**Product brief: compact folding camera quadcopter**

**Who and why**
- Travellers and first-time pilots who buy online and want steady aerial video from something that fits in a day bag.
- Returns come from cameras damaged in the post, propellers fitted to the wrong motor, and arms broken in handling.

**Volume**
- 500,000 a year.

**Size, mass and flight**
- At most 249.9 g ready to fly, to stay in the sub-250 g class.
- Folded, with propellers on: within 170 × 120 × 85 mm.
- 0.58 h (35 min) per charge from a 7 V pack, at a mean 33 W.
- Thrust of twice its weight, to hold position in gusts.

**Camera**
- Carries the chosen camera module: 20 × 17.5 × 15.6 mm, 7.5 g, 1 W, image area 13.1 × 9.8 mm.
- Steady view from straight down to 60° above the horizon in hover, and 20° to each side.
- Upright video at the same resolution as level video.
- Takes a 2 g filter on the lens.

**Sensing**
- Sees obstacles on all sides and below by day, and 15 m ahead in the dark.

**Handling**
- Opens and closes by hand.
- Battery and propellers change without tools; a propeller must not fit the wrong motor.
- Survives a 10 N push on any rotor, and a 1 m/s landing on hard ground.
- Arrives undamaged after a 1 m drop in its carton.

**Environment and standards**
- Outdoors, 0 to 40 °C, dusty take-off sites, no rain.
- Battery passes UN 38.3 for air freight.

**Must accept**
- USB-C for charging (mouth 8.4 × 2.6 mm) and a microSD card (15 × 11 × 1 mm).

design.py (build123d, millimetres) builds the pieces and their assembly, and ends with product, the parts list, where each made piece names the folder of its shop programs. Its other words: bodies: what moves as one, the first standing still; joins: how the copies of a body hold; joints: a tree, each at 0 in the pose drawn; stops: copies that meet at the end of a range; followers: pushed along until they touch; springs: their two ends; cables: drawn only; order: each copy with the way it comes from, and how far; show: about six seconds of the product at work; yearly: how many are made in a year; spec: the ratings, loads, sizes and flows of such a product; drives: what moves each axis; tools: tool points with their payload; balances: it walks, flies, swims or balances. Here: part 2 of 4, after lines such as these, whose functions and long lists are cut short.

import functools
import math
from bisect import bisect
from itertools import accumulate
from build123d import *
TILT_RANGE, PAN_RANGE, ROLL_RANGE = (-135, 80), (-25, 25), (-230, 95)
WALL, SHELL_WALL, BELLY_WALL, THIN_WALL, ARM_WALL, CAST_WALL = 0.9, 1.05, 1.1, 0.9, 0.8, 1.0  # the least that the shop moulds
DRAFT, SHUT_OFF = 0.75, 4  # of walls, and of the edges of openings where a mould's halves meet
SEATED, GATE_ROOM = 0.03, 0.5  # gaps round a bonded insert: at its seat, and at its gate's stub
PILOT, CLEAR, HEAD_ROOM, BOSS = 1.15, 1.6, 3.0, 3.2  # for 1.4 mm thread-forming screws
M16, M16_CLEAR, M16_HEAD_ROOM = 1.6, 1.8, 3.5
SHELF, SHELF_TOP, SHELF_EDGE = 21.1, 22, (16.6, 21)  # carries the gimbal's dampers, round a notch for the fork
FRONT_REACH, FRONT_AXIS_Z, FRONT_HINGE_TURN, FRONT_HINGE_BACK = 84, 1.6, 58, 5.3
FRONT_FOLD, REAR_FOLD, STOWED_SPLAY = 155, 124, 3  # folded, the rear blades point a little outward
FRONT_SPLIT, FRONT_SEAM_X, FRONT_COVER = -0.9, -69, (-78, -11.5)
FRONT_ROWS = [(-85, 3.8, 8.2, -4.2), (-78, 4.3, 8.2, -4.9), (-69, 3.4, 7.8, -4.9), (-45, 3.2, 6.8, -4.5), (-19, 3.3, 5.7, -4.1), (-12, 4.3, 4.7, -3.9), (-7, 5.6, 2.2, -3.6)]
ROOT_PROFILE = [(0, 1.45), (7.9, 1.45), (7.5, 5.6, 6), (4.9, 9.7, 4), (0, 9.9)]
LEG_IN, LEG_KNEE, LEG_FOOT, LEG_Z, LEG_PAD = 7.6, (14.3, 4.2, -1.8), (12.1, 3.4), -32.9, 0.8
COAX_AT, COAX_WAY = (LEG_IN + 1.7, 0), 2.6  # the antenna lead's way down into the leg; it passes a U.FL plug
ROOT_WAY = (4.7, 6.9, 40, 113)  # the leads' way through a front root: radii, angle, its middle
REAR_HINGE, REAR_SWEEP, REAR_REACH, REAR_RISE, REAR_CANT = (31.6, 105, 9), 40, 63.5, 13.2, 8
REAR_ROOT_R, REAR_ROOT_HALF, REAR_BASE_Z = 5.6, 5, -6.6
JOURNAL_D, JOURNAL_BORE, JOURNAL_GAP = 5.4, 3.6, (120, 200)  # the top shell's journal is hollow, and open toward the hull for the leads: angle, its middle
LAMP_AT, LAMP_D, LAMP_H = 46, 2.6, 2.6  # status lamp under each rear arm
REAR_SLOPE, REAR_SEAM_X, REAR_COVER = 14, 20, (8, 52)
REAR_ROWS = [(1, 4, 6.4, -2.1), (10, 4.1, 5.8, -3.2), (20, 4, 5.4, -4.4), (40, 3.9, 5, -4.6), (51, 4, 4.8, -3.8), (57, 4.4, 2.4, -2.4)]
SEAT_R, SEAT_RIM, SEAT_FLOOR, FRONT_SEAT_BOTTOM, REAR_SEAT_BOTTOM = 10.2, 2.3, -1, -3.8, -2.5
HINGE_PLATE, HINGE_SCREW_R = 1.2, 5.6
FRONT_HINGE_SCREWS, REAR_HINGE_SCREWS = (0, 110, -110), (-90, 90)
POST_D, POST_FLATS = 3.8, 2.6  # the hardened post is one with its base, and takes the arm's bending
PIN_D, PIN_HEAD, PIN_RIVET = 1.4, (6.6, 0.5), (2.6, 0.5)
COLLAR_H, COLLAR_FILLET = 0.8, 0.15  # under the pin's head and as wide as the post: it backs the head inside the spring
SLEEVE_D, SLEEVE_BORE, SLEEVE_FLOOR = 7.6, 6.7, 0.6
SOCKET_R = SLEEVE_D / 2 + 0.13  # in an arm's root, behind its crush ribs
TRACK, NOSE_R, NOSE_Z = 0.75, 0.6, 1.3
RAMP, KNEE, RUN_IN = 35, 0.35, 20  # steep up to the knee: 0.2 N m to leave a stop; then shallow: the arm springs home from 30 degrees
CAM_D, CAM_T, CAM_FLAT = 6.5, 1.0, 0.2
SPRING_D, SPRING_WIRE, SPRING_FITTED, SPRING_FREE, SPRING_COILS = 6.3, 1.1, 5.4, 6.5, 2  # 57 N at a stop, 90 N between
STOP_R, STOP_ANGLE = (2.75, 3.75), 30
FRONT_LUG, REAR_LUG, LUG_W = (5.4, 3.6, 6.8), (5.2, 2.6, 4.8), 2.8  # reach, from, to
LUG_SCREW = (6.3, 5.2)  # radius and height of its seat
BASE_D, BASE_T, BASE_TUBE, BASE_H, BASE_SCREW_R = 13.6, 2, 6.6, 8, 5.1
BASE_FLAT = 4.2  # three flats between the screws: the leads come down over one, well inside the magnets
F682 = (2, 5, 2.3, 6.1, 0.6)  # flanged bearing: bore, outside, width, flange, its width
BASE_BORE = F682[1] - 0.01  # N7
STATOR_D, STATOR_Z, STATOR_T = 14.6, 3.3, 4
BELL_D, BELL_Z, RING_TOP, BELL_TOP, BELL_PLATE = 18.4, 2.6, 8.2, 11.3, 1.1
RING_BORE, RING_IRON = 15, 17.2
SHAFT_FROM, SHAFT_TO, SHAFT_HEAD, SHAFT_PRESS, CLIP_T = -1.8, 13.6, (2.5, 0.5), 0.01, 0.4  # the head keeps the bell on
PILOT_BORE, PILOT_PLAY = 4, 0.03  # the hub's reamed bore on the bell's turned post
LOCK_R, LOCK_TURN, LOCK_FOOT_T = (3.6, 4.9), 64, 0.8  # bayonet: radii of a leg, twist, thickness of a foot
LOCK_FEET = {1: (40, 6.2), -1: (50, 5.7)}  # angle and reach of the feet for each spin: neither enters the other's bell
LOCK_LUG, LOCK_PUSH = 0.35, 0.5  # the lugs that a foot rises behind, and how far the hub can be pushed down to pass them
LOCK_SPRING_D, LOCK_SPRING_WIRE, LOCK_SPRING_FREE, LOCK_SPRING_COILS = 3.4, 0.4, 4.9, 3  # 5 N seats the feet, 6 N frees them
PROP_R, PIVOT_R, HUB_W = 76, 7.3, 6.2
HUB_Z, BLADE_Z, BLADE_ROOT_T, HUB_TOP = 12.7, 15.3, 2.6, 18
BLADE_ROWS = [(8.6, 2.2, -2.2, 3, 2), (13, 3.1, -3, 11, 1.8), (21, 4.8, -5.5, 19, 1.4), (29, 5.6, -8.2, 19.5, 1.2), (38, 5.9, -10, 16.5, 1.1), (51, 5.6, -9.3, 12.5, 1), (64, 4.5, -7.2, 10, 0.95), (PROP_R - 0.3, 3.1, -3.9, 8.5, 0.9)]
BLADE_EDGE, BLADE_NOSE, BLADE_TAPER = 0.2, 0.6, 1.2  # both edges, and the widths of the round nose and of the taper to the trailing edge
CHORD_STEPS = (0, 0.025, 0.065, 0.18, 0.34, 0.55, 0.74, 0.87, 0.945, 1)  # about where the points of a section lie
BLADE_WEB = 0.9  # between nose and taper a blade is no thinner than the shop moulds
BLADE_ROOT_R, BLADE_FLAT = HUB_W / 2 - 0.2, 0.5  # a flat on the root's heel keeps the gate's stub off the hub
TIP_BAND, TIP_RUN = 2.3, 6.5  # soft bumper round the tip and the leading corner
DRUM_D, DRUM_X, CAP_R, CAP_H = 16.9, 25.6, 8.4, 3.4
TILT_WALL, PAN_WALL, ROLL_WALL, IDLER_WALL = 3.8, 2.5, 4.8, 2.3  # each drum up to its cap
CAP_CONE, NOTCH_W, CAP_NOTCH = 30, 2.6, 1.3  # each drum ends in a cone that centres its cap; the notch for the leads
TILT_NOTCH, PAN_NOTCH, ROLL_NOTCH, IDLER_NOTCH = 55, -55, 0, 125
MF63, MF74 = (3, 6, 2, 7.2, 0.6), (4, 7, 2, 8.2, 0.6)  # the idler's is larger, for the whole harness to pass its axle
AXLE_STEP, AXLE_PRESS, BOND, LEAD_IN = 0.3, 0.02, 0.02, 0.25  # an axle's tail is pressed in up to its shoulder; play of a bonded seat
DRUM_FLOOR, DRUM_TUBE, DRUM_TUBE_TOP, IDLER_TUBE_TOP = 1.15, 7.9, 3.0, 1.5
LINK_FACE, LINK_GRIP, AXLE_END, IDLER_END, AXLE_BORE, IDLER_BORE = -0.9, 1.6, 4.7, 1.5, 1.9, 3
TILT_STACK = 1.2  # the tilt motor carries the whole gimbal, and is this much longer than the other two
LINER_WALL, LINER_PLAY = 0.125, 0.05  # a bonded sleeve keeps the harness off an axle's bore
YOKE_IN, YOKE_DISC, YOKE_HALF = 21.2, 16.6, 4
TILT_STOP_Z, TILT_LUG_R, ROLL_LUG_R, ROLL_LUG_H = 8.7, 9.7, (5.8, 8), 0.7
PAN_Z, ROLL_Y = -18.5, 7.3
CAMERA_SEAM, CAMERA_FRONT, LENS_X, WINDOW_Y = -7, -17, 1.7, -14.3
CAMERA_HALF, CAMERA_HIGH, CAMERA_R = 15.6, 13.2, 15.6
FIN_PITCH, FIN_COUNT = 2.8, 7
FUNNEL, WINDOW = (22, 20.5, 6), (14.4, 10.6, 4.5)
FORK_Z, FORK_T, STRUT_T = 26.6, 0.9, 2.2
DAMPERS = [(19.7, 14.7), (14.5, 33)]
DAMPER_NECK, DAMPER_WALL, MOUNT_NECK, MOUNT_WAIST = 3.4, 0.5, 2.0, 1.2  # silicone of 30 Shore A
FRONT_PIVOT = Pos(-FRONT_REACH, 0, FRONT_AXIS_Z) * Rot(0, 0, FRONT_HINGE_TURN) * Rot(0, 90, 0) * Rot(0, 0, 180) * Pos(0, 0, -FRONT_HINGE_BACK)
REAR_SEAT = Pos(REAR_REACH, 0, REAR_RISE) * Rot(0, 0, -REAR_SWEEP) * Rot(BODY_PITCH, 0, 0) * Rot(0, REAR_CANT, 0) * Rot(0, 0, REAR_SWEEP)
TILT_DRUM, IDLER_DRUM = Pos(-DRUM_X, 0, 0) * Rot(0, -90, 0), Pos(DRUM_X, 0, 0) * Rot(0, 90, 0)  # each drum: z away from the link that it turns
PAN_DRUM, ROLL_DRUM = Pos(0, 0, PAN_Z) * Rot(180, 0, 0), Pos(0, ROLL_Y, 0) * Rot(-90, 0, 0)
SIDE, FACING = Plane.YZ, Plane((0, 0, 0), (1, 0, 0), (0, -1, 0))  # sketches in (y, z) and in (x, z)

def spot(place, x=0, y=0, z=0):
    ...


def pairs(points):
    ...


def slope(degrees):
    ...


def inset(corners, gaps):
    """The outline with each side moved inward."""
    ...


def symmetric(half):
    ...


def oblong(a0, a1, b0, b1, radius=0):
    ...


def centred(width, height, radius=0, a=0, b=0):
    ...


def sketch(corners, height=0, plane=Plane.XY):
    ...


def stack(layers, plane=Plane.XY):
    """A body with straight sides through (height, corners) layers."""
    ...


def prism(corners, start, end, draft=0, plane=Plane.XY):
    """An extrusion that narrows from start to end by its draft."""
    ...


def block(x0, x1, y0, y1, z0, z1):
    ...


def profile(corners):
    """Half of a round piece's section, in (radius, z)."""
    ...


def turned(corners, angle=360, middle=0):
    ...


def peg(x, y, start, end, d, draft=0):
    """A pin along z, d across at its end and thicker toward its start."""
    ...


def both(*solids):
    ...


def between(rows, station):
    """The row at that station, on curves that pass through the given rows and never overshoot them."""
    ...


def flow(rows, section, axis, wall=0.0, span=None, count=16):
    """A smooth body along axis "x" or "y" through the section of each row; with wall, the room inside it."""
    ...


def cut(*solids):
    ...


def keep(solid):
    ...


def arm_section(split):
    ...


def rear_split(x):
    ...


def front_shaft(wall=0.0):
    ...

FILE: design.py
@functools.cache
def rear_shaft(wall=0.0):
    rows = [(x, half, rear_split(x) + top, rear_split(x) + bottom) for x, half, top, bottom in REAR_ROWS]
    return flow(rows, arm_section(rear_split), "x", wall, (REAR_COVER[0] + 0.9, REAR_COVER[1] - 0.9) if wall else None, 12)


def front_cover_zone(gap=0.0):
    return block(FRONT_COVER[0] + gap, FRONT_COVER[1] - gap, -8, 8, -9, FRONT_SPLIT)


def rear_cover_zone(gap=0.0):
    """With a tongue that shuts the leads' way into the root."""
    zone = lambda a, b, half: prism([(a, rear_split(a)), (b, rear_split(b)), (b, -9), (a, -9)], -half, half, plane=FACING)
    return zone(REAR_COVER[0] + gap, REAR_COVER[1] - gap, 8).fuse(zone(REAR_ROOT_R + 0.1 + gap, REAR_COVER[0] + 1, LUG_W / 2 - gap))


def seat_body(bottom, taper):
    return turned([(0, bottom), (SEAT_R - taper, bottom, 0.6), (SEAT_R, SEAT_RIM), (0, SEAT_RIM)])


def seat_room():
    """Room for the motor: its base sits on the floor, its bell turns over the rim."""
    return turned([(0, 0), (SEAT_R - 1.9, 0), (SEAT_R - 0.9, SEAT_RIM), (SEAT_R - 0.3, SEAT_RIM + 0.01), (SEAT_R + 1.2, 9), (0, 9)])


def base_screws():
    return [(BASE_SCREW_R * math.cos(math.radians(a)), BASE_SCREW_R * math.sin(math.radians(a))) for a in (0, 120, 240)]


def seat_holes():
    return [peg(0, 0, SEAT_FLOOR - 0.2, 1, F682[3] + 0.2), *(peg(x, y, SEAT_FLOOR - 0.2, 1, M16_CLEAR) for x, y in base_screws())]


def seat_recess(depth, flare):
    return turned([(0, SEAT_FLOOR - depth), (6.9 + flare, SEAT_FLOOR - depth), (6.9, SEAT_FLOOR), (0, SEAT_FLOOR)])


def seat_vents():
    return [turned([(6.8, FRONT_SEAT_BOTTOM - 0.5), (SEAT_R, FRONT_SEAT_BOTTOM - 0.5), (SEAT_R, SEAT_FLOOR), (8.6, SEAT_FLOOR), (8.6, 0.9), (7.7, 0.9), (7.7, SEAT_FLOOR), (6.8, SEAT_FLOOR)], 36, a) for a in (-85, 85)]


def seam_groove(shaft, skin, x):
    return (shaft & block(x - 0.15, x + 0.15, -9, 9, -20, 20)).cut(skin)


def leg_pocket(gap=0.0):
    """A V-groove for the antenna, open toward the body."""
    lean = slope(90 - FRONT_HINGE_TURN + 1)
    section = lambda half, depth: [(LEG_IN - 1, -half - lean), (LEG_IN + depth, -half + depth * lean), (LEG_IN + depth, half - depth * lean), (LEG_IN - 1, half + lean)]
    return stack([(FRONT_SEAT_BOTTOM - 0.6 - gap, section(LEG_KNEE[1] - 1.05 - gap, 3.6)), (LEG_Z + 1.6 + gap, section(LEG_FOOT[1] - 0.8 - gap, 2.6))])


def coax_way():
    """From the motor's seat down into the antenna's pocket."""
    return prism(oblong(COAX_AT[0] - COAX_WAY / 2 - 0.3, COAX_AT[0] + COAX_WAY / 2 - 0.3, -COAX_WAY / 2, COAX_WAY / 2, 0.8), -5, 3)


def crush_ribs(bite, start, end):
    """They centre a hinge's sleeve in its socket, and take up what the two moulds scatter."""
    r = SLEEVE_D / 2 - bite
    return [turned([(SOCKET_R + 0.05, start), (r, start + 0.6), (r, end), (SOCKET_R + 0.05, end)], 14, a) for a in range(60, 360, 60)]


def root_room():
    """What the hinge and the leads take inside a front arm's root, along the hinge's axis."""
    (reach, low, high), mouth = FRONT_LUG, ROOT_PROFILE[0][1]
    hollow = turned([(SOCKET_R + ARM_WALL - 0.05, 0), (7.2, 0), (6.7, 5, 1), (SOCKET_R + ARM_WALL + 0.05, 6.8, 0.5)], 300, 180)
    socket = turned([(0, 0), (SLEEVE_D / 2 + 0.4, 0), (SLEEVE_D / 2 + 0.4, mouth), (SOCKET_R, mouth + 0.4), (SOCKET_R, PIN_TOP + 0.2), (0, PIN_TOP + 0.2)]).cut(*crush_ribs(0, mouth + 0.5, PIN_TOP + 1))
    return [hollow, socket, block(0, reach + 0.02, -LUG_W / 2, LUG_W / 2, 0, high), turned(oblong(*ROOT_WAY[:2], 0, 10.4), *ROOT_WAY[2:])]


def lug_screw_place():
    return FRONT_PIVOT * Pos(LUG_SCREW[0], 0, LUG_SCREW[1]) * Rot(0, 90, 0)


def front_windows():
    """Open the channel toward the root and into the motor's seat."""
    return [block(FRONT_COVER[0], FRONT_COVER[0] + 3, -2.4, 2.4, -3, -0.4), block(FRONT_COVER[1] - 2, -SEAT_R + 2.3, -2, 2, -5, 2.1)]


def front_web_zones():
    """Where the seat's wall runs straight down to shaft and leg; each widens toward the rim."""
    webs = ((-12, -5, FRONT_ROWS[-2][1] + 0.7, FRONT_SPLIT + 0.25), (7, 14, LEG_KNEE[1] + 0.1, LEG_KNEE[2]))
    return [prism(symmetric([(half, low), (half + (9 - low) * slope(SHUT_OFF), 9)]), x0, x1, plane=SIDE) for x0, x1, half, low in webs]


def make_front_arm_right():
    (x1, half, z), tip = LEG_KNEE, oblong(LEG_IN + 0.3, LEG_FOOT[0] + 0.1, -LEG_FOOT[1], LEG_FOOT[1], 1.2)
    with BuildPart() as arm:
        add(front_shaft())
        cut(seam_groove(front_shaft(), flow(FRONT_ROWS, arm_section(lambda x: FRONT_SPLIT), "x", 0.12, (FRONT_SEAM_X - 2, FRONT_SEAM_X + 2), 4), FRONT_SEAM_X))
        add(FRONT_PIVOT * turned(ROOT_PROFILE))
        cut(FRONT_PIVOT * block(-12, 12, -12, 12, -5, ROOT_PROFILE[0][1]))
        add(seat_body(FRONT_SEAT_BOTTOM, 1.4))
        add([peg(0, 0, SEAT_RIM - 0.05, -9, 2 * SEAT_R - 0.2) & zone for zone in front_web_zones()])
        add(stack([(SEAT_RIM - 0.3, oblong(LEG_IN - 0.1, SEAT_R - 0.2, -half + 0.1, half - 0.1, 0.8)), (z, oblong(LEG_IN, x1, -half, half, 1.2)), (LEG_Z + LEG_PAD, tip)]))
        add(stack([(LEG_Z + LEG_PAD, inset(tip, 0.25)), (LEG_Z, inset(tip, 0.45))]))  # the pad that it stands on
        cut(front_shaft(ARM_WALL), front_cover_zone())
        cut(*front_windows())
        cut(seat_room(), seat_recess(3.3, 0.6))
        cut(*seat_holes(), *seat_vents())
        cut(leg_pocket(), coax_way())
        for room in root_room():
            cut(FRONT_PIVOT * room)
        cut(lug_screw_place() * turned([(0, -1.2), (M16_CLEAR / 2, -1.2), (M16_CLEAR / 2, 0), (M16_HEAD_ROOM / 2, 0), (M16_HEAD_ROOM / 2 + 0.1, 6), (0, 6)]))
    return arm.part


def make_front_arm_left():
    with BuildPart() as arm:
        add(make_front_arm_right().mirror(Plane.XZ))
    return arm.part


def cover_tabs(rows, split, stations, depth):
    """Tabs that locate a cover between its arm's walls."""
    tabs = []
    for x in stations:
        inner = between(rows, x)[1] - ARM_WALL - 0.15
        tabs += [block(x - 1.5, x + 1.5, *sorted((side * (inner - 0.8), side * inner)), split(x) - depth, split(x) + 1) for side in (1, -1)]
    return tabs


def root_window():
    return block(FRONT_COVER[0], FRONT_COVER[0] + 3, -2.4, 2.4, -3.3, 0)


def make_front_arm_cover():
    with BuildPart() as cover:
        add(front_shaft())
        keep(front_cover_zone(0.05))
        cut(front_shaft(ARM_WALL), root_window())
        add(cover_tabs(FRONT_ROWS, lambda x: FRONT_SPLIT, (-62, -36), 2.9))
    return cover.part


LEG_COVER_END = LEG_Z + 1.6 + GATE_ROOM


def make_leg_cover():
    with BuildPart() as cover:
        add(leg_pocket(0.03))
        keep(prism([(LEG_IN - 0.15, 0), (LEG_IN + 0.75, 0), (LEG_IN + 1.05, LEG_Z), (LEG_IN + 0.15, LEG_Z)], -5, 5, plane=FACING))
        cut(block(0, 2 * LEG_IN, -5, 5, LEG_Z, LEG_COVER_END))
    return cover.part


REAR_SLOT = (REAR_COVER[0] + 2, REAR_COVER[0] + 7.5)  # the slot in a rear arm's leading side
MAGNET_AT, MAGNET_SIZE = 36, (5, 3)  # in one rear arm; folded, it faces the main board's Hall switch
MAGNET = Pos(MAGNET_AT, MAGNET_SIZE[1] / 2, rear_split(MAGNET_AT) - 1) * Rot(90, 0, 0)
LAMP = Pos(LAMP_AT, 0, rear_split(LAMP_AT) + between(REAR_ROWS, LAMP_AT)[3] + 0.1)


def guard_flare(radius, grown):
    return Solid.make_loft([Pos(0, y, z) * Wire.make_circle(radius + g) for y, z, g in ((-0.1, SEAT_RIM - 0.6, 0), (0.7, 7, grown))])


def guard_side(low=0):
    return prism([(-3.5, low), (14, low), (14, 6.4), (6, 6.4, 8), (-3.5, SEAT_RIM + 0.1)], -14, 14, plane=FACING)


def motor_guard():
    """The rear seat's rim rises round the outer side of the bell."""
    return guard_flare(SEAT_R + 0.15, 0.75).cut(guard_flare(SEAT_R - 0.8, 0.8)) & guard_side()  # leans out on one side


def rear_windows():
    """Open the channel into the motor's seat, into the root over the cartridge, and at its side."""
    (a, b), top = REAR_SLOT, REAR_ROOT_HALF - 1
    to_root = [(0, -9), (REAR_COVER[0] + 2, -9), (REAR_COVER[0] + 2, 0), (b + 7, 2), (b + 7, rear_split(b + 7) + 4.3), (REAR_ROOT_R, top - 1), (REAR_ROOT_R - 1.4, top), (0, top)]
    return [block(REAR_COVER[1] - 2, REAR_REACH - SEAT_R + 2.5, -1.6, 1.6, 0, REAR_RISE + 1.2), prism(to_root, -LUG_W / 2, LUG_W / 2, plane=FACING),
            prism([(a, rear_split(a) - 1), (b, rear_split(b) - 1), (b, rear_split(b) + 1.9, 1), (a, rear_split(a) + 2.7, 1)], 2, 6, plane=FACING)]


def rear_roof():
    """The channel's roof is thicker over the slot."""
    a, b = REAR_COVER[0], REAR_SLOT[1] + 1.5
    return prism([(a, rear_split(a) + 2.9), (b, rear_split(b) + 2.5), (b + 5, rear_split(b + 5) + 5.5), (a, rear_split(a) + 7)], -8, 8, plane=FACING)


def under_rim(gap, lean=0):
    """What lies under a rear seat's rim; with lean, it widens downward."""
    rim = lambda grown: REAR_SEAT * Pos(0, 0, SEAT_RIM - 0.05) * Wire.make_circle(SEAT_R + gap + grown)
    return Solid.make_loft([rim(0), Pos(0, 0, -40) * rim(40 * slope(lean))], ruled=True) if lean else Solid.extrude(Face(rim(0)), (0, 0, -40))


def rear_vents():
    """A slot in each side of a rear seat, straight down from inside its rim."""
    mouth = lambda a: REAR_SEAT * Pos(0, 0, 0.9) * Rot(0, 0, a) * sketch(centred(0.9, 5, 0.3, SEAT_R - 2.3))
    return [Solid.extrude(mouth(a), (0, 0, -8)) for a in (-90, 90)]


def rear_web_zone():
    """Where the seat's wall runs straight down to the shaft; it widens toward the rim."""
    a, b, half = REAR_REACH - SEAT_R - 2, REAR_ROWS[-1][0], REAR_ROWS[-1][1] + 0.1
    flanks = prism(symmetric([(half + (z - rear_split(b)) * slope(SHUT_OFF), z) for z in (0, 30)]), a - 1, b + 1, plane=SIDE)
    return prism([(a, rear_split(a) + 0.25), (b, rear_split(b) + 0.25), (b, 30), (a, 30)], -9, 9, plane=FACING) & flanks


def make_rear_arm_right():
    high, bore = REAR_LUG[2], JOURNAL_D / 2 + 0.1
    with BuildPart() as arm:
        add(rear_shaft())
        rows = [(x, half, rear_split(x) + top, rear_split(x) + bottom) for x, half, top, bottom in REAR_ROWS]
        cut(seam_groove(rear_shaft(), flow(rows, arm_section(rear_split), "x", 0.12, (REAR_SEAM_X - 2, REAR_SEAM_X + 2), 4), REAR_SEAM_X))
        revolve(profile([(0, -REAR_ROOT_HALF), (REAR_ROOT_R - 0.05, -REAR_ROOT_HALF, 0.5), (REAR_ROOT_R, -2.5), (REAR_ROOT_R - 0.15, REAR_ROOT_HALF, 0.8), (0, REAR_ROOT_HALF)]), Axis.Z)
        add(REAR_SEAT * seat_body(REAR_SEAT_BOTTOM, 1.8))
        add(under_rim(-0.08) & rear_web_zone())
        cut(rear_shaft(ARM_WALL).cut(rear_roof()), rear_cover_zone(), block(-9, 12, -9, 9, -9, -REAR_ROOT_HALF))
        cut(*rear_windows())
        cut(REAR_SEAT * seat_room(), REAR_SEAT * seat_recess(7, 2.8))
        add(REAR_SEAT * motor_guard())
        cut(*rear_vents())
        cut(*(Pos(spot(REAR_SEAT, x, y, SEAT_FLOOR / 2)) * peg(0, 0, -2, 2, d) for x, y, d in [(0, 0, F682[3] + 0.6), *((x, y, M16_CLEAR + 0.2) for x, y in base_screws())]))
        z = -REAR_ROOT_HALF
        cut(turned([(0, z - 1), (SLEEVE_D / 2 + 0.4, z - 1), (SLEEVE_D / 2 + 0.4, z), (SOCKET_R, z + 0.4), (SOCKET_R, REAR_BASE_Z + high), (SLEEVE_BORE / 2 + 0.2, REAR_BASE_Z + high), (SLEEVE_BORE / 2 + 0.15, -z - 1), (bore, -z - 1), (bore, -z - 0.3), (bore + 0.3, -z), (bore + 0.3, -z + 1), (0, -z + 1)]).cut(*crush_ribs(0.04, z + 0.45, REAR_BASE_Z + high)))
    return arm.part


def make_rear_arm_left():
    with BuildPart() as arm:
        add(make_rear_arm_right().mirror(Plane.XZ))
    return arm.part


def make_rear_arm_cover():
    with BuildPart() as cover:
        add(rear_shaft())
        keep(rear_cover_zone(0.05))
        cut(rear_shaft(ARM_WALL))
        add(cover_tabs(REAR_ROWS, rear_split, (24, 42), 3.4))
        d, thickness = MAGNET_SIZE
        cradle = prism(centred(d, thickness - 0.6, 0, MAGNET_AT), MAGNET.position.Z - 4, MAGNET.position.Z - 1.6, 1) & rear_shaft(ARM_WALL / 2)
        add(cradle.cut(MAGNET * peg(0, 0, 0, thickness, d + 2 * BOND)))
        add(LAMP * peg(0, 0, -1, LAMP_H - 0.5, LAMP_D + 2 * ARM_WALL, 1) & rear_shaft(ARM_WALL / 2))
        cut(LAMP * peg(0, 0, -2, LAMP_H, LAMP_D + 2 * BOND))
    return cover.part


def make_status_lamp():
    r = LAMP_D / 2
    with BuildPart() as lamp:
        revolve(profile([(0, 0), (r, 0, 0.6), (r, LAMP_H - 0.5), (r + 0.5, LAMP_H - 0.5), (r + 0.5, LAMP_H), (0, LAMP_H)]), Axis.Z)
    return lamp.part


# ---- Hinge cartridge: z = 0 is the face of its base
def double_flat(gap=0.0):
    with BuildSketch() as section:
        Circle(POST_D / 2 + gap)
        Rectangle(POST_D * 2, POST_FLATS + 2 * gap, mode=Mode.INTERSECT)
    return section.sketch.face()


def hinge_base(fold, screws):
    with BuildPart() as base:
        with BuildSketch(Plane.XY.offset(-HINGE_PLATE)):
            Circle(STOP_R[1] + 0.8)
            for angle in screws:
                with PolarLocations(HINGE_SCREW_R - 1, 1, angle):
                    SlotCenterToCenter(2, BOSS - 0.2)
                with PolarLocations(HINGE_SCREW_R, 1, angle):
                    Circle(CLEAR / 2, mode=Mode.SUBTRACT)
        extrude(amount=HINGE_PLATE)
        cut(turned(oblong(STOP_R[0] - 0.1, STOP_R[1] + 0.1, -2, 1), fold + STOP_ANGLE))
        add(turned([(0, 0), (POST_D / 2, 0), (POST_D / 2, POST_TOP - 0.2), (POST_D / 2 - 0.2, POST_TOP), (0, POST_TOP)]))
        cut(*(Rot(0, 0, a) * block(-POST_D, POST_D, POST_FLATS / 2, POST_D, SLEEVE_FLOOR + 0.5, POST_TOP + 1) for a in (0, 180)))  # round for the sleeve, flat for the cam
        cut(peg(0, 0, -2, POST_TOP + 1, PIN_D + 0.05))
    return base.part


def make_front_hinge_base():
    return hinge_base(FRONT_FOLD, FRONT_HINGE_SCREWS)


def make_rear_hinge_base():
    return hinge_base(REAR_FOLD, REAR_HINGE_SCREWS)


def hinge_sleeve(fold, lug, top, tapped):
    """A cup that turns with the arm. The cam's noses ride on its two tracks, which fall toward each end of the fold."""
    reach, low, high = lug
    vertex, knee, crest = NOSE_Z - NOSE_R / math.cos(math.radians(RAMP)), SLEEVE_FLOOR + KNEE, SLEEVE_FLOOR + TRACK + 0.1
    steep = (knee - vertex) / slope(RAMP)
    valley = prism(symmetric([(0, vertex), (steep, knee), (steep + (crest - knee) / slope(RUN_IN), crest)]), -5, 5, plane=SIDE)
    tracks = [turned(oblong(POST_D / 2 + 0.4, SLEEVE_BORE / 2 + 0.1, SLEEVE_FLOOR - 0.1, SLEEVE_FLOOR + TRACK), fold, a).cut(*(Rot(0, 0, way * fold / 2) * valley for way in (1, -1))) for a in (0, 180)]
    with BuildPart() as sleeve:
        revolve(profile([(POST_D / 2 + 0.03, 0), (SLEEVE_D / 2, 0), (SLEEVE_D / 2, top - 0.2), (SLEEVE_D / 2 - 0.2, top), (SLEEVE_BORE / 2, top), (SLEEVE_BORE / 2, SLEEVE_FLOOR), (POST_D / 2 + 0.03, SLEEVE_FLOOR)]), Axis.Z)
        add(tracks)
        add(block(SLEEVE_BORE / 2 + 0.1, reach, -LUG_W / 2, LUG_W / 2, low, high))
        add(turned(oblong(*STOP_R, -HINGE_PLATE + 0.1, 0.1), STOP_ANGLE))
        if tapped:
            with Locations(Plane((reach, 0, LUG_SCREW[1]), z_dir=(1, 0, 0))):
                Hole(M16 / 2, reach - 1)
    return sleeve.part


def make_front_hinge_sleeve():
    return hinge_sleeve(FRONT_FOLD, FRONT_LUG, PIN_TOP, True)  # the pin's head is its second journal


def make_rear_hinge_sleeve():
    return hinge_sleeve(REAR_FOLD, REAR_LUG, REAR_LUG[2], False)


CAM_Z, CAM_LIFT = NOSE_Z + 0.2, SLEEVE_FLOOR + TRACK + NOSE_R - NOSE_Z
SPRING_Z = CAM_Z + CAM_T
SPRING_TOP = SPRING_Z + SPRING_FITTED
POST_TOP, PIN_TOP = SPRING_TOP - COLLAR_H, SPRING_TOP + PIN_HEAD[1]


def make_hinge_cam():
    with BuildPart() as cam:
        with BuildSketch(Plane.XY.offset(CAM_Z)):
            Circle(CAM_D / 2)
            Rectangle(CAM_D, CAM_D - 2 * CAM_FLAT, mode=Mode.INTERSECT)  # flats keep the gate's stub off the sleeve
        extrude(amount=CAM_T)
        with BuildSketch(SIDE), Locations((0, NOSE_Z + 0.2)):
            SlotCenterToCenter(0.4, 2 * NOSE_R, rotation=90)
        extrude(amount=CAM_D / 2 - 0.1, both=True)
        cut(peg(0, 0, 0, CAM_Z, POST_D + 0.7))
        extrude(double_flat(0.03), 5, dir=(0, 0, 1), mode=Mode.SUBTRACT)
    return cam.part


def headed_pin(past):
    """The pin that holds the spring down, through the post to that far under its base."""
    (d, _), end = PIN_HEAD, -HINGE_PLATE - past
    with BuildPart() as pin:
        revolve(profile([(0, end), (PIN_D / 2, end), (PIN_D / 2, POST_TOP), (POST_D / 2, POST_TOP), (POST_D / 2, SPRING_TOP, COLLAR_FILLET), (d / 2, SPRING_TOP), (d / 2, PIN_TOP), (0, PIN_TOP)]), Axis.Z)
    return pin.part


def make_hinge_pin():
    d, height = PIN_RIVET
    with BuildPart() as pin:
        add(headed_pin(0))
        revolve(profile([(0, -HINGE_PLATE - height), (d / 2 - 0.3, -HINGE_PLATE - height), (d / 2, -HINGE_PLATE), (0, -HINGE_PLATE)]), Axis.Z)  # riveted over under the base
    return pin.part


def make_hinge_spring():
    with BuildPart() as spring:
        revolve(profile(oblong(SPRING_D / 2 - SPRING_WIRE, SPRING_D / 2, 0, SPRING_FITTED)), Axis.Z)
    return spring.part

# ---- Rotor drive: z = 0 is the floor of the arm's seat
def bearing_ring(size, inner):
    """One ring of a flanged bearing, with its flange from z = 0 up."""
    bore, outside, width, flange, rim = size
    race = bore / 2 + 0.38 * (outside - bore) / 2
    with BuildPart() as ring:
        if inner:
            revolve(profile(oblong(bore / 2, race, 0, width)), Axis.Z)
        else:
            shield = outside / 2 - 0.4
            revolve(profile([(race + 0.03, 0.2), (shield, 0.2), (shield, 0), (flange / 2, 0), (flange / 2, rim), (outside / 2, rim), (outside / 2, width), (shield, width), (shield, width - 0.2), (race + 0.03, width - 0.2)]), Axis.Z)
    return ring.part


def make_motor_bearing_inner():
    return bearing_ring(F682, True)


def make_motor_bearing_outer():
    return bearing_ring(F682, False)


BASE_PROFILE = [(BASE_BORE / 2, 0), (BASE_D / 2 - 0.2, 0), (BASE_D / 2, 0.2), (BASE_D / 2, BASE_T), (BASE_TUBE / 2 + 0.5, BASE_T), (BASE_TUBE / 2 + 0.5, STATOR_Z), (BASE_TUBE / 2, STATOR_Z), (BASE_TUBE / 2, BASE_H - 0.2), (BASE_TUBE / 2 - 0.2, BASE_H), (BASE_BORE / 2, BASE_H)]


def make_motor_base():
    with BuildPart() as base:
        revolve(profile(BASE_PROFILE), Axis.Z)
        with Locations(*base_screws()):
            Cylinder(M16 / 2, 2 * BASE_T + 0.2, mode=Mode.SUBTRACT)
        with PolarLocations(BASE_FLAT + 2, 3, 60):
            Box(4, BASE_D, 2 * BASE_T + 0.2, mode=Mode.SUBTRACT)
    return base.part


def wound_stator(bore, outside, low, high, slots, coil):
    """Laminated teeth with a coil on each."""
    tooth = math.pi * outside / slots
    with BuildPart() as stator:
        revolve(profile(oblong(bore / 2, bore / 2 + 0.6, low, high)), Axis.Z)
        for k in range(slots):
            turn = Rot(0, 0, 360 * k / slots)
            add(turn * prism(centred(0.5 * tooth, high - low + 2 * coil, min(coil, 0.2 * tooth), 0, (low + high) / 2), bore / 2 + 0.6, outside / 2 - 0.6, plane=SIDE), clean=False)
            add(turn * block(bore / 2 + 0.3, outside / 2 - 0.3, -0.12 * tooth, 0.12 * tooth, low, high), clean=False)
            add(turn * turned(oblong(outside / 2 - 0.4, outside / 2, low, high), 290 / slots), clean=False)
    return stator.part.clean()


def make_motor_stator():
    return wound_stator(BASE_TUBE + 0.04, STATOR_D, STATOR_Z, STATOR_Z + STATOR_T, 9, 0.9)


def make_motor_magnet_ring():
    with BuildPart() as ring:
        revolve(profile(oblong(RING_IRON / 2, BELL_D / 2, BELL_Z, RING_TOP)), Axis.Z)
        add([turned(oblong(RING_BORE / 2, RING_IRON / 2 + 0.1, STATOR_Z - 0.4, RING_TOP - 0.9), 26, 30 * k) for k in range(12)])
    return ring.part


def lock_slots(spin):
    """The bell's two bayonet slots: a foot goes in at one end, and the motor's torque holds it against the other."""
    (inner, outer), (angle, reach) = LOCK_R, LOCK_FEET[spin]
    low, high = BELL_TOP - BELL_PLATE - LOCK_LUG - 0.2, BELL_TOP + 1
    return [s for a in (0, 180) for s in (turned(oblong(inner - 0.15, outer + 0.15, low, high), LOCK_TURN + angle + 2, a - spin * (LOCK_TURN / 2 - 1)), turned(oblong(outer, reach + 0.15, low, high), angle + 4, a))]


def lock_lugs(spin):
    """Between the way in and the end of each slot; they keep the propeller on when the motor brakes."""
    angle, under = LOCK_FEET[spin][0], BELL_TOP - BELL_PLATE
    start, end = angle / 2 + 2, LOCK_TURN - angle / 2 - 1
    section = [(LOCK_R[1] + 0.15, under - LOCK_LUG), (6.8, under - LOCK_LUG), (6.8, under + 0.1), (LOCK_R[1] + 0.15, under + 0.1)]
    return [turned(section, end - start, a - spin * (start + end) / 2) for a in (0, 180)]


SPIGOT_D, SPIGOT_Z, RACE_Z, POST_R = RING_IRON - 2 * BOND, RING_TOP - 0.8, BASE_H + F682[4], (PILOT_BORE - PILOT_PLAY) / 2


def motor_bell(spin):
    """Bore, spigot and post are turned in one chucking; the rotor is then balanced to G6.3 with dabs of putty inside its rim."""
    r, under = BELL_D / 2, BELL_TOP - BELL_PLATE
    with BuildPart() as bell:
        revolve(profile([(F682[0] / 2, RACE_Z), (1.45, RACE_Z), (2.1, RACE_Z + 0.4), (2.3, under), (6.5, under), (7.55, RING_TOP + 0.7), (7.65, SPIGOT_Z), (SPIGOT_D / 2, SPIGOT_Z), (SPIGOT_D / 2, RING_TOP), (r, RING_TOP), (r - 0.05, RING_TOP + 0.7), (7.1, BELL_TOP), (POST_R, BELL_TOP), (POST_R, SHAFT_TO - 0.2), (POST_R - 0.2, SHAFT_TO), (F682[0] / 2, SHAFT_TO)]), Axis.Z)
        add(lock_lugs(spin))
        cut(*lock_slots(spin))
    return bell.part


def make_motor_bell_ccw():
    return motor_bell(1)


def make_motor_bell_cw():
    return motor_bell(-1)


SHAFT_GROOVE = (-F682[4] - CLIP_T - 0.05, -F682[4], 1.5)  # DIN 6799 size 1.5


def shaft_head():
    d, height = SHAFT_HEAD
    return [(d / 2, SHAFT_TO), (d / 2, SHAFT_TO + height - 0.25), (d / 2 - 0.25, SHAFT_TO + height), (0, SHAFT_TO + height)]


def make_motor_shaft():
    r, seat, (low, high, groove) = F682[0] / 2, (F682[0] + SHAFT_PRESS) / 2, SHAFT_GROOVE
    with BuildPart() as shaft:
        revolve(profile([(0, SHAFT_FROM), (r - 0.15, SHAFT_FROM), (r, SHAFT_FROM + 0.15), (r, low), (groove / 2, low), (groove / 2, high), (r, high), (r, RACE_Z), (seat, RACE_Z), (seat, SHAFT_TO), *shaft_head()]), Axis.Z)
    return shaft.part


def make_motor_clip():
    with BuildPart() as clip:
        with BuildSketch():
            Circle(2)
            Circle(SHAFT_GROOVE[2] / 2, mode=Mode.SUBTRACT)
            with Locations((1.5, 0)):
                Rectangle(3, 1.25, mode=Mode.SUBTRACT)
        extrude(amount=CLIP_T)
    return clip.part


# ---- Propeller
ROOT_LOW, ROOT_HIGH = BLADE_Z - BLADE_ROOT_T / 2, BLADE_Z + BLADE_ROOT_T / 2
RIVET_D, RIVET_HEAD, RIVET_DIMPLE = 2, (2.8, 0.4), 1.5
LOCK_SPRING_FITTED = ROOT_HIGH + 0.1 - SHAFT_TO


def hub_bar(low, high):
    return prism(centred(2 * PIVOT_R + HUB_W, HUB_W, HUB_W / 2), low, high)


def rivet_holes():
    """Through hub and bar, with room for a head at each end."""
    r, head, low, high = RIVET_D / 2 + 0.03, RIVET_HEAD[0] / 2 + 0.05, HUB_Z + RIVET_HEAD[1], HUB_TOP - RIVET_HEAD[1]
    return [Pos(x, 0) * turned([(0, HUB_Z - 0.1), (head + 0.05, HUB_Z - 0.1), (head, low), (r, low), (r, high), (head, high), (head + 0.05, HUB_TOP + 0.1), (0, HUB_TOP + 0.1)]) for x in (PIVOT_R, -PIVOT_R)]


def propeller_hub(spin):
    (inner, outer), (angle, reach) = LOCK_R, LOCK_FEET[spin]
    under, skirt, shoulder, bore, pocket = BELL_TOP - BELL_PLATE, BELL_TOP + LOCK_PUSH, SHAFT_TO + LOCK_PUSH + 0.6, PILOT_BORE / 2, LOCK_SPRING_D / 2 + 0.2
    with BuildPart() as hub:
        add(hub_bar(HUB_Z, ROOT_LOW - 0.1))
        revolve(profile(oblong(0, outer - 0.15, skirt, HUB_Z + 0.2)), Axis.Z)
        extrude(sketch(centred(2 * PIVOT_R - HUB_W - 0.2, HUB_W - 0.6, 1.6), ROOT_LOW - 0.1), BLADE_ROOT_T + 0.2, dir=(0, 0, 1))
        add([turned([(inner, HUB_Z + 0.2), (inner, under - LOCK_FOOT_T), (reach, under - LOCK_FOOT_T), (reach, under), (outer, under), (outer, HUB_Z + 0.2)], angle, a) for a in (90, 270)])  # bayonet feet
        cut(turned([(0, skirt), (bore + 0.2, skirt), (bore, skirt + 0.2), (bore, shoulder), (pocket, shoulder + 0.2), (pocket, ROOT_HIGH + 1), (0, ROOT_HIGH + 1)]))
        cut(*rivet_holes())
    return hub.part


def make_propeller_hub_ccw():
    return propeller_hub(1)


def make_propeller_hub_cw():
    return propeller_hub(-1)


def make_propeller_bar():
    with BuildPart() as bar:
        add(hub_bar(ROOT_HIGH + 0.1, HUB_TOP))
        fillet(bar.edges().group_by(Axis.Z)[-1], 0.5)
        r = LOCK_SPRING_D / 2 - LOCK_SPRING_WIRE + 0.02  # the spring's end coil is pushed on to this peg
        revolve(profile([(0, ROOT_HIGH - 0.7), (r - 0.2, ROOT_HIGH - 0.7), (r, ROOT_HIGH - 0.45), (r, ROOT_HIGH + 0.2), (0, ROOT_HIGH + 0.2)]), Axis.Z)
        cut(*rivet_holes())
    return bar.part


def make_propeller_spring():
    with BuildPart() as spring:
        revolve(profile(oblong(LOCK_SPRING_D / 2 - LOCK_SPRING_WIRE, LOCK_SPRING_D / 2, 0, LOCK_SPRING_FITTED)), Axis.Z)
    return spring.part


def rivet_profile(end):
    """The head and the shank down to that height."""
    d, height = RIVET_HEAD
    return [(RIVET_D / 2, end), (RIVET_D / 2, HUB_TOP - height), (d / 2, HUB_TOP - height), (d / 2, HUB_TOP - 0.15), (d / 2 - 0.15, HUB_TOP), (RIVET_DIMPLE / 2, HUB_TOP), (0, HUB_TOP - 0.4)]


def make_blade_rivet():
    d, height = RIVET_HEAD
    with BuildPart() as rivet:
        revolve(profile([(0, HUB_Z), (d / 2 - 0.2, HUB_Z), (d / 2, HUB_Z + height), *rivet_profile(HUB_Z + height)]), Axis.Z)  # spun over under the hub, to a set height
    return rivet.part


def camber_line(radius):
    """(y, z, half thickness) from the leading to the trailing edge."""
    _, lead, trail, pitch, thick = between(BLADE_ROWS, radius)
    front, back, web = lead - BLADE_NOSE, trail + BLADE_TAPER, max(BLADE_WEB, thick - 0.55)
    nose = [(lead - BLADE_NOSE * share, BLADE_EDGE + (web - BLADE_EDGE) * full) for share, full in ((0, 0), (0.35, 0.65))]
    belly = [(front + (back - front) * share, web + (thick - web) * full) for share, full in ((0, 0), (0.12, 0.65), (0.32, 1), (0.58, 0.8), (0.82, 0.35), (1, 0))]
    taper = [(trail + BLADE_TAPER * share, BLADE_EDGE + (web - BLADE_EDGE) * full) for share, full in ((0.45, 0.6), (0, 0))]
    camber = lambda y: 0.035 * (lead - trail) * (math.sin(math.pi * (lead - y) / (lead - trail)) - 0.8)
    return [(y, y * slope(pitch) + camber(y), t / 2) for y, t in nose + belly + taper]


def blade_stations(count=14):
    return [BLADE_ROWS[0][0] + (BLADE_ROWS[-1][0] - BLADE_ROWS[0][0]) * k / (count - 1) for k in range(count)]


@functools.cache
def aerofoil():
    """A blade that turns anticlockwise, seen from above: origin on its pivot, span along x."""
    wires = []
    for radius in blade_stations():
        upper, lower = ([Vector(radius - PIVOT_R, y, z + side * half) for y, z, half in camber_line(radius)] for side in (1, -1))
        spline = lambda points: Edge.make_spline(points, parameters=list(CHORD_STEPS))
        wires.append(Wire([spline(upper), Edge.make_line(upper[-1], lower[-1]), spline(lower), Edge.make_line(lower[0], upper[0])]))
    return Solid.make_loft(wires)


def tip_zone():
    end = BLADE_ROWS[-1][0] - PIVOT_R
    band = end - TIP_BAND
    key = [(band, -0.7, 0.2), (band - 1.3, -0.2, 0.3), (band - 1.3, -2.9, 0.3), (band, -2.4, 0.2)]  # a dovetail holds the tip against the spin
    return prism([(band, -9), (end + 3, -9), (end + 3, 9), (end - TIP_RUN, 9), (end - TIP_RUN, 1.7, 0.5), (band, 1.2, 0.8), *key], -9, 9)


def make_blade_ccw():
    with BuildPart() as blade:
        add(aerofoil())
        cut(tip_zone())
        Cylinder(BLADE_ROOT_R, BLADE_ROOT_T)
        cut(block(-HUB_W, BLADE_FLAT - BLADE_ROOT_R, -HUB_W, HUB_W, -BLADE_ROOT_T, BLADE_ROOT_T))
        Cylinder(RIVET_D / 2 + 0.1, 2 * BLADE_ROOT_T, mode=Mode.SUBTRACT)
    return blade.part


def make_blade_cw():
    with BuildPart() as blade:
        add(make_blade_ccw().mirror(Plane.XZ))
    return blade.part


def make_soft_tip_ccw():
    with BuildPart() as tip:
        add(aerofoil())
        keep(tip_zone())
    return tip.part


def make_soft_tip_cw():
    with BuildPart() as tip:
        add(make_soft_tip_ccw().mirror(Plane.XZ))
    return tip.part


# ---- Gimbal: origin where its three axes meet, the lens toward -y
def drum_body(height):
    rim = DRUM_D / 2 - height * slope(1)
    cone = lambda r: (r, height + (CAP_R - r) * slope(CAP_CONE))
    return turned([(0, 0), (DRUM_D / 2, 0), cone(rim), cone(rim - CAST_WALL - 0.1), (0, cone(rim - CAST_WALL - 0.1)[1])])


def drum_room(tube, tube_top):
    """The ring-shaped room for a motor round the bearing tube."""
    r = DRUM_D / 2 - CAST_WALL
    return turned([(tube / 2, DRUM_FLOOR, 0.15), (r - 0.13, DRUM_FLOOR, 0.15), (r - 0.03, 6), (0, 6), (0, tube_top), (tube / 2 - 0.08, tube_top)])


def drum_bore(tube_top, bearing=MF63, face=0):
    r = (bearing[1] + BOND) / 2
    return turned([(0, face - 0.01), (r + LEAD_IN, face - 0.01), (r + LEAD_IN, face), (r, face + LEAD_IN), (r, tube_top - LEAD_IN), (r + LEAD_IN, tube_top), (0, tube_top)])


def drum(height, tube_top, bearing=MF63):
    tube = DRUM_TUBE + bearing[1] - MF63[1]
    with BuildPart() as housing:
        add([drum_body(height), peg(0, 0, 0, tube_top, tube + 0.5)])
        cut(drum_room(tube, tube_top), drum_bore(tube_top, bearing))
    return housing.part


def lead_notch(height, angle):
    """Lets the leads into a drum under its cap."""
    return Rot(0, 0, angle) * block(DRUM_D / 2 - 1.5, DRUM_D / 2 + 0.3, -NOTCH_W / 2, NOTCH_W / 2, DRUM_FLOOR + 0.05, height + 1)


def axle_hole(bearing=MF63):
    """Its countersink leads the axle's tail in, and stops its shoulder."""
    r, face = bearing[0] / 2, -bearing[4]
    return turned([(0, LINK_FACE - 4), (r - AXLE_STEP / 2, LINK_FACE - 4), (r - AXLE_STEP / 2, face - AXLE_STEP / 2), (r, face), (0, face)])


def land(bearing=MF63):
    """The ring on a link that bears on a bearing's inner ring only."""
    return peg(0, 0, LINK_FACE - 0.2, -bearing[4], bearing[0] + 1.1, 20)


STRUT = [(5, DRUM_X - 0.15, -5, 5), (9, DRUM_X - 0.15, -4, 5), (FORK_Z + FORK_T, 15.6, 3.2, 10.2)]  # z, inner face, front, back
FORK_BACK, FORK_TAIL = 21, (DAMPERS[1][0] - 2.8, DAMPERS[1][0] + 2.8, DAMPERS[1][1] + 2.8)  # two tails reach back to the rear dampers
FORK_PLATE = symmetric([(12, 8.5, 2), (15.4, 3.4), (17.8, 3.4), (17.8, 10.5), (22.5, 11.8, 2), (22.5, 17.4, 2), (FORK_TAIL[1], FORK_BACK, 3), (*FORK_TAIL[1:], 2.4), (*FORK_TAIL[::2], 2.4), (FORK_TAIL[0], FORK_BACK, 2)])


def between_drums(gap=0.0):
    """The room for the yoke, with draft."""
    return prism(symmetric([(DRUM_X + gap - z * slope(0.6), z) for z in (-30, STRUT[1][0])]), -30, 30, plane=FACING)


def tilt_stop():
    """A rib over each drum: the yoke's arm meets its back with the camera right down, and the yoke's lug its front with the camera right up."""
    down = math.radians(180 + TILT_RANGE[0])
    front, back = -TILT_STOP_Z * slope(90 - TILT_RANGE[1]), (TILT_STOP_Z * math.sin(down) - YOKE_HALF) / math.cos(down)
    return prism(oblong(DRUM_X - 2.3, DRUM_X + 0.3, front, back), TILT_STOP_Z, TILT_STOP_Z + 5, -0.6).cut(stack([(z, oblong(x + 0.5, 40, -9, 9)) for z, x, _, _ in STRUT]))


def roll_lug(link):
    """One lug on the roll drum's face (link 0) and one on the camera's back (link 1) share what the range leaves of a turn."""
    low, high = ROLL_RANGE
    z = (-ROLL_LUG_H, 0.1) if link == 0 else (LINK_FACE - 0.1, LINK_FACE + ROLL_LUG_H)
    return ROLL_DRUM * turned(oblong(*ROLL_LUG_R, *z), (360 - high + low) / 2, 90 + link * (180 + (high + low) / 2))


def make_gimbal_fork():
    with BuildPart() as fork:
        extrude(sketch(FORK_PLATE, FORK_Z), FORK_T, dir=(0, 0, 1))
        add(both(stack([(z, [(x, front), (x + STRUT_T, front, 0.8), (x + STRUT_T, back, 0.8), (x, back)]) for z, x, front, back in STRUT])))
        add(prism(oblong(-16.5, 16.5, 9, 9.9), FORK_Z, FORK_Z + FORK_T + 1))
        add(both(prism(oblong(FORK_TAIL[0] + 0.5, FORK_TAIL[0] + 1.3, 9.5, DAMPERS[1][1] - 3), FORK_Z + 0.2, FORK_Z + FORK_T + 1)))
        add(prism(oblong(-15, 15, 18, 19), FORK_Z + 0.2, SHELF - 0.5, 0.8))  # apron that shuts the head off from the bay
        for place, height, tube_top, bearing, notch in ((TILT_DRUM, TILT_WALL, DRUM_TUBE_TOP + TILT_STACK, MF63, TILT_NOTCH), (IDLER_DRUM, IDLER_WALL, IDLER_TUBE_TOP, MF74, IDLER_NOTCH)):
            cut(place * peg(0, 0, 0.5, 6, DRUM_D - 1))
            add(place * drum(height, tube_top, bearing))
            add(place * turned(oblong((bearing[1] + BOND) / 2, DRUM_D / 2, -0.2, LEAD_IN)))  # a slide forms the bore from outside, so only that mouth has a lead-in
            cut(place * lead_notch(height, notch))
        cut(between_drums())
        add(both(tilt_stop()))
        cut(*(peg(x, y, FORK_Z - 0.5, FORK_Z + 2, DAMPER_NECK) for x, y in pairs(DAMPERS)))
    return fork.part


YOKE_ARM = [(7.6, -16.3), (YOKE_IN - 0.4, -9.4, 3), (YOKE_IN - 0.3, -5), (DRUM_X + LINK_FACE, -5), (DRUM_X + LINK_FACE - 0.1, -11, 2), (7.6, -18.4)]
PAN_RIM = 2.2  # the pan drum's wall rises round the pan arm's foot


def yoke_recess():
    """Lightens each of the yoke's discs from outside, round the axle's boss."""
    r = YOKE_DISC / 2 - CAST_WALL
    return turned([(2.8, LINK_FACE + 0.5), (3, LINK_FACE - 2.3, 0.4), (r - 0.2, LINK_FACE - 2.3, 0.4), (r, LINK_FACE + 0.5)])


def yoke_rib():
    """Stiffens each arm of the yoke, just clear of the camera as it rolls and pans."""
    web = prism([(8.2, -16.6), (8.2, -14.6), (15.4, -9.6, 12), (18, -3), (YOKE_IN + 0.5, -3), (YOKE_IN + 0.5, -10)], -2, 2, plane=FACING)
    return web & prism([(-0.85, -17), (0.85, -17), (0.5, -2.9), (-0.5, -2.9)], 0, 30, plane=SIDE)


def yoke_channels():
    """Either side of the rib; the harness lies in one."""
    floor = prism([(9, -16.6), (20.4, -11.6), (20.4, 0), (9, 0)], -4, 4, plane=FACING)
    return [floor & prism(oblong(9.3, 20.3, *sorted((side * 0.9, side * (YOKE_HALF - CAST_WALL))), 0.6), -8, -18, 1.5) for side in (1, -1)]


def make_tilt_yoke():
    r, inner = YOKE_DISC / 2, YOKE_IN - DRUM_X
    with BuildPart() as yoke:
        add(both(IDLER_DRUM * turned([(0, inner - 0.3), (r, inner - 0.3), (r, LINK_FACE, 0.4), (0, LINK_FACE)])))
        add(both(prism(YOKE_ARM, -YOKE_HALF, YOKE_HALF, plane=FACING)))
        add(both(prism([(0.5 - r, 0), (-TILT_LUG_R, 0), (0.2 - TILT_LUG_R, -1.5, 0.6), (1 - r, -3)], YOKE_IN + 0.9, DRUM_X + LINK_FACE - 0.3, plane=SIDE)))  # meets the fork's stop
        cut(stack([(z, oblong(-YOKE_IN - z * slope(1.5), YOKE_IN + z * slope(1.5), -12, 12)) for z in (-8.6, 12)]))
        cut(*both(*yoke_channels()))
        add(both(yoke_rib()))
        add(stack([(z, oblong(-13.5 + 0.3 * k, -6, -3 + 0.3 * k, 3 - 0.3 * k, 1)) for k, z in enumerate((-15.4, -19.2))]))  # fairing for the leads
        add(PAN_DRUM * turned([(0, -PAN_RIM), (DRUM_D / 2 - 0.08, -PAN_RIM), (DRUM_D / 2, 0), (0, 0)]))
        cut(PAN_DRUM * peg(0, 0, -PAN_RIM - 2, 0, DRUM_D - 2 * CAST_WALL - 0.4, 3), PAN_DRUM * turned(oblong(5, 10, -PAN_RIM - 1, 0), 124, -90), PAN_DRUM * peg(0, 0, 0.5, 6, DRUM_D - 1))
        add(PAN_DRUM * drum(PAN_WALL, DRUM_TUBE_TOP))
        cut(PAN_DRUM * lead_notch(PAN_WALL, PAN_NOTCH), peg(-10.6, 0, -21, -17.4, 2.6, 3))
        cut(*both(IDLER_DRUM * yoke_recess()))
        add([TILT_DRUM * land(), IDLER_DRUM * land(MF74)])
        cut(TILT_DRUM * axle_hole(), IDLER_DRUM * axle_hole(MF74))
    return yoke.part


def make_pan_arm():
    low = PAN_Z - LINK_FACE
    with BuildPart() as arm:
        foot = prism([(-3.9, -3.6, 3.4), (3.9, -3.6, 3.4), (4.6, ROLL_Y + 1.8), (-4.6, ROLL_Y + 1.8)], low - 0.5, low + LINK_GRIP + 0.5)
        add(foot & prism([(-4, low), (ROLL_Y + 1.8, low), (ROLL_Y + 1.8, low + LINK_GRIP + 0.3), (-4, low + LINK_GRIP - 0.15)], -6, 6, plane=SIDE))
        extrude(sketch(symmetric([(4.6, low), (5.6, -5)]), -ROLL_Y, FACING), 1.8, dir=(0, 1, 0))
        cut(ROLL_DRUM * peg(0, 0, 0.5, 6, DRUM_D - 1))
        add(ROLL_DRUM * drum(ROLL_WALL, DRUM_TUBE_TOP))
        add([PAN_DRUM * land(), roll_lug(0)])
        cut(ROLL_DRUM * lead_notch(ROLL_WALL, ROLL_NOTCH), PAN_DRUM * axle_hole())
    return arm.part


def make_drum_cap():
    r = CAP_R
    with BuildPart() as cap:
        revolve(profile([(0, CAP_H), (r - 2, CAP_H, 1.5), (r - 0.05, CAP_H - 1.4, 1.2), (r, 0), (r - THIN_WALL, THIN_WALL * slope(CAP_CONE)), (r - THIN_WALL - 0.05, CAP_H - 1.75, 0.4), (r - 2.3, CAP_H - 1, 0.6), (0, CAP_H - 1)]), Axis.Z)
        cut(block(r - 1.5, r + 1, -NOTCH_W / 2, NOTCH_W / 2, -1, CAP_NOTCH))
    return cap.part


def axle_profile(end, bore, bearing):
    r, start, face = bearing[0] / 2, LINK_FACE - LINK_GRIP, -bearing[4]
    tail = r - (AXLE_STEP - AXLE_PRESS) / 2
    return [(bore / 2, start), (tail - 0.15, start), (tail, start + 0.15), (tail, face - r + tail), (r, face), (r, end - 0.15), (r - 0.15, end), (bore / 2, end)]


def drum_axle(end, bore=AXLE_BORE, bearing=MF63):
    with BuildPart() as axle:
        revolve(profile(axle_profile(end, bore, bearing)), Axis.Z)
    return axle.part


def make_tilt_axle():
    return drum_axle(AXLE_END + TILT_STACK)


def make_gimbal_axle():
    return drum_axle(AXLE_END)


def make_idler_axle():
    return drum_axle(IDLER_END, IDLER_BORE, MF74)


def axle_liner(end, bore):
    with BuildPart() as liner:
        revolve(profile(oblong((bore - LINER_PLAY) / 2 - LINER_WALL, (bore - LINER_PLAY) / 2, LINK_FACE - LINK_GRIP, end)), Axis.Z)
    return liner.part


def make_cable_liner():
    return axle_liner(AXLE_END, AXLE_BORE)


def make_idler_liner():
    return axle_liner(IDLER_END, IDLER_BORE)


def make_idler_bearing_inner():
    return bearing_ring(MF74, True)


def make_idler_bearing_outer():
    return bearing_ring(MF74, False)


def make_gimbal_bearing_inner():
    return bearing_ring(MF63, True)


def make_gimbal_bearing_outer():
    return bearing_ring(MF63, False)


def drum_stator(longer):
    return wound_stator(DRUM_TUBE + 0.04, 12.2, 1.95, 3.15 + longer, 9, 0.4)


def drum_rotor(longer):
    race, end, bore = DRUM_TUBE_TOP + MF63[4] + longer, AXLE_END + longer, MF63[0] + BOND
    with BuildPart() as rotor:
        revolve(profile([(bore / 2, race), (1.95, race), (1.95, race + 0.3), (6.2, race + 0.3), (6.8, race - 0.3), (6.8, 1.7), (7.1, 1.7), (7.1, race - 0.1), (6.3, race + 0.7), (2.2, race + 0.7), (2.2, end), (bore / 2, end)]), Axis.Z)
        add([turned(oblong(6.25, 6.9, 1.7, race - 0.3), 26, 30 * k) for k in range(12)])
    return rotor.part


def make_tilt_stator():
    return drum_stator(TILT_STACK)


def make_tilt_rotor():
    return drum_rotor(TILT_STACK)


def make_gimbal_stator():
    return drum_stator(0)


def make_gimbal_rotor():
    return drum_rotor(0)


def make_angle_sensor():
    with BuildPart() as sensor:
        revolve(profile(oblong(DRUM_TUBE / 2 + 0.3, 7, DRUM_FLOOR, DRUM_FLOOR + 0.15)), Axis.Z)
        with Locations((0, 0, DRUM_FLOOR + 0.3)), PolarLocations(6.3, 2, 75, 30):
            Box(1, 1.2, 0.3)
    return sensor.part


def camera_section(y, half, top, bottom):
    return symmetric([(0.6 * half, bottom, 7), (half, 0.36 * bottom, 9), (half, 0.36 * top, 9), (0.6 * half, top, 7)])


CAMERA_BACK = ROLL_Y + LINK_FACE
# y, half width, top, bottom
SHELL_ROWS = [(CAMERA_SEAM, CAMERA_HALF, CAMERA_HIGH, -CAMERA_HIGH), (0, 15.4, 12.2, -12.8), (4.5, 14.8, 11.5, -12.2), (CAMERA_BACK, 13.6, 10.5, -11)]
BEZEL_ROWS = [(CAMERA_FRONT, 13.6, 10.8, -11.2), (-16, 14.6, 11.6, -12.1), (-12.5, 15.4, 12.6, -12.8), (CAMERA_SEAM, CAMERA_HALF, CAMERA_HIGH, -CAMERA_HIGH)]
MODULE_BACK, MODULE_SEATS, MODULE_DOWEL, MODULE_SLACK = 3.4, [(-6, -5.5), (6, 5.5), (-6, 5.5), (6, -5.5)], 1, 0.4  # the first two seats have dowels


@functools.cache
def camera_skin(wall=0.0):
    return flow(SHELL_ROWS, camera_section, "y", wall, (CAMERA_SEAM - 1, CAMERA_BACK - wall) if wall else None, 8)


def make_camera_shell():
    with BuildPart() as shell:
        add(camera_skin())
        fins = [prism(oblong(x - 0.65, x + 0.65, 8, 18), -CAMERA_SEAM, -CAMERA_BACK + 2, 0.7, FACING) for x in (FIN_PITCH * (k - (FIN_COUNT - 1) / 2) for k in range(FIN_COUNT))]
        crest = Rot(-90, 0, 0) * turned([(0, CAMERA_SEAM), (CAMERA_R, CAMERA_SEAM), (CAMERA_R - 0.4, CAMERA_BACK - 2.2, 3), (0, CAMERA_BACK - 2.2)])
        add([fin & crest for fin in fins])
        cut(camera_skin(CAST_WALL))
        add(ROLL_DRUM * peg(0, 0, LINK_FACE - 0.5, LINK_FACE - LINK_GRIP, 5.4, 5))
        add([Rot(90, 0, 0) * peg(LENS_X + x, z, 0.5 - CAMERA_BACK, -MODULE_BACK, 2.2, 5) for x, z in MODULE_SEATS])  # seats of the image sensor
        add([Rot(90, 0, 0) * peg(LENS_X + x, z, -MODULE_BACK, 0.8 - MODULE_BACK, MODULE_DOWEL - 0.08, 3) for x, z in MODULE_SEATS[:2]])
        add([ROLL_DRUM * land(), roll_lug(1)])
        cut(ROLL_DRUM * axle_hole())
    return shell.part


def funnel(grown=0.0):
    mouth, throat = (inset(centred(*size, LENS_X, 0), -grown) for size in (FUNNEL, WINDOW))
    return stack([(-CAMERA_FRONT + 0.01 - grown * 0.5, mouth), (-WINDOW_Y - grown, throat)], FACING)


def bezel_tongues():
    """Four ribs whose ends enter the shell."""
    ribs = [Rot(0, a, 0) * prism([(CAMERA_FRONT + 1.2, r - 2.4), (CAMERA_SEAM + 1.2, r - 2.3), (CAMERA_SEAM + 1.2, r - 1.35), (CAMERA_SEAM, r - CAST_WALL - 0.06), (CAMERA_SEAM, r), (CAMERA_FRONT + 1.2, r)], -0.6, 0.6, plane=SIDE) for a, r in zip((0, 90, 180, 270), (CAMERA_HIGH, CAMERA_HALF) * 2)]
    return [rib & flow(BEZEL_ROWS, camera_section, "y", WALL / 2, (CAMERA_FRONT + 0.8, CAMERA_SEAM + 2), 8) for rib in ribs]


def make_camera_bezel():
    with BuildPart() as bezel:
        add(flow(BEZEL_ROWS, camera_section, "y", count=8))
        cut(flow(BEZEL_ROWS, camera_section, "y", SHELL_WALL, (CAMERA_FRONT + 1.4, CAMERA_SEAM + 1), 8).cut(funnel(WALL + 0.4)))
        add(bezel_tongues())
        cut(funnel(), prism(centred(*WINDOW, LENS_X, 0), -WINDOW_Y + 0.5, -WINDOW_Y - 2, plane=FACING))
    return bezel.part


def make_cover_glass():
    with BuildPart() as glass:
        extrude(sketch(inset(centred(*WINDOW, LENS_X, 0), -1), -WINDOW_Y - WALL - 0.4, FACING), 0.4, dir=(0, 1, 0))
    return glass.part
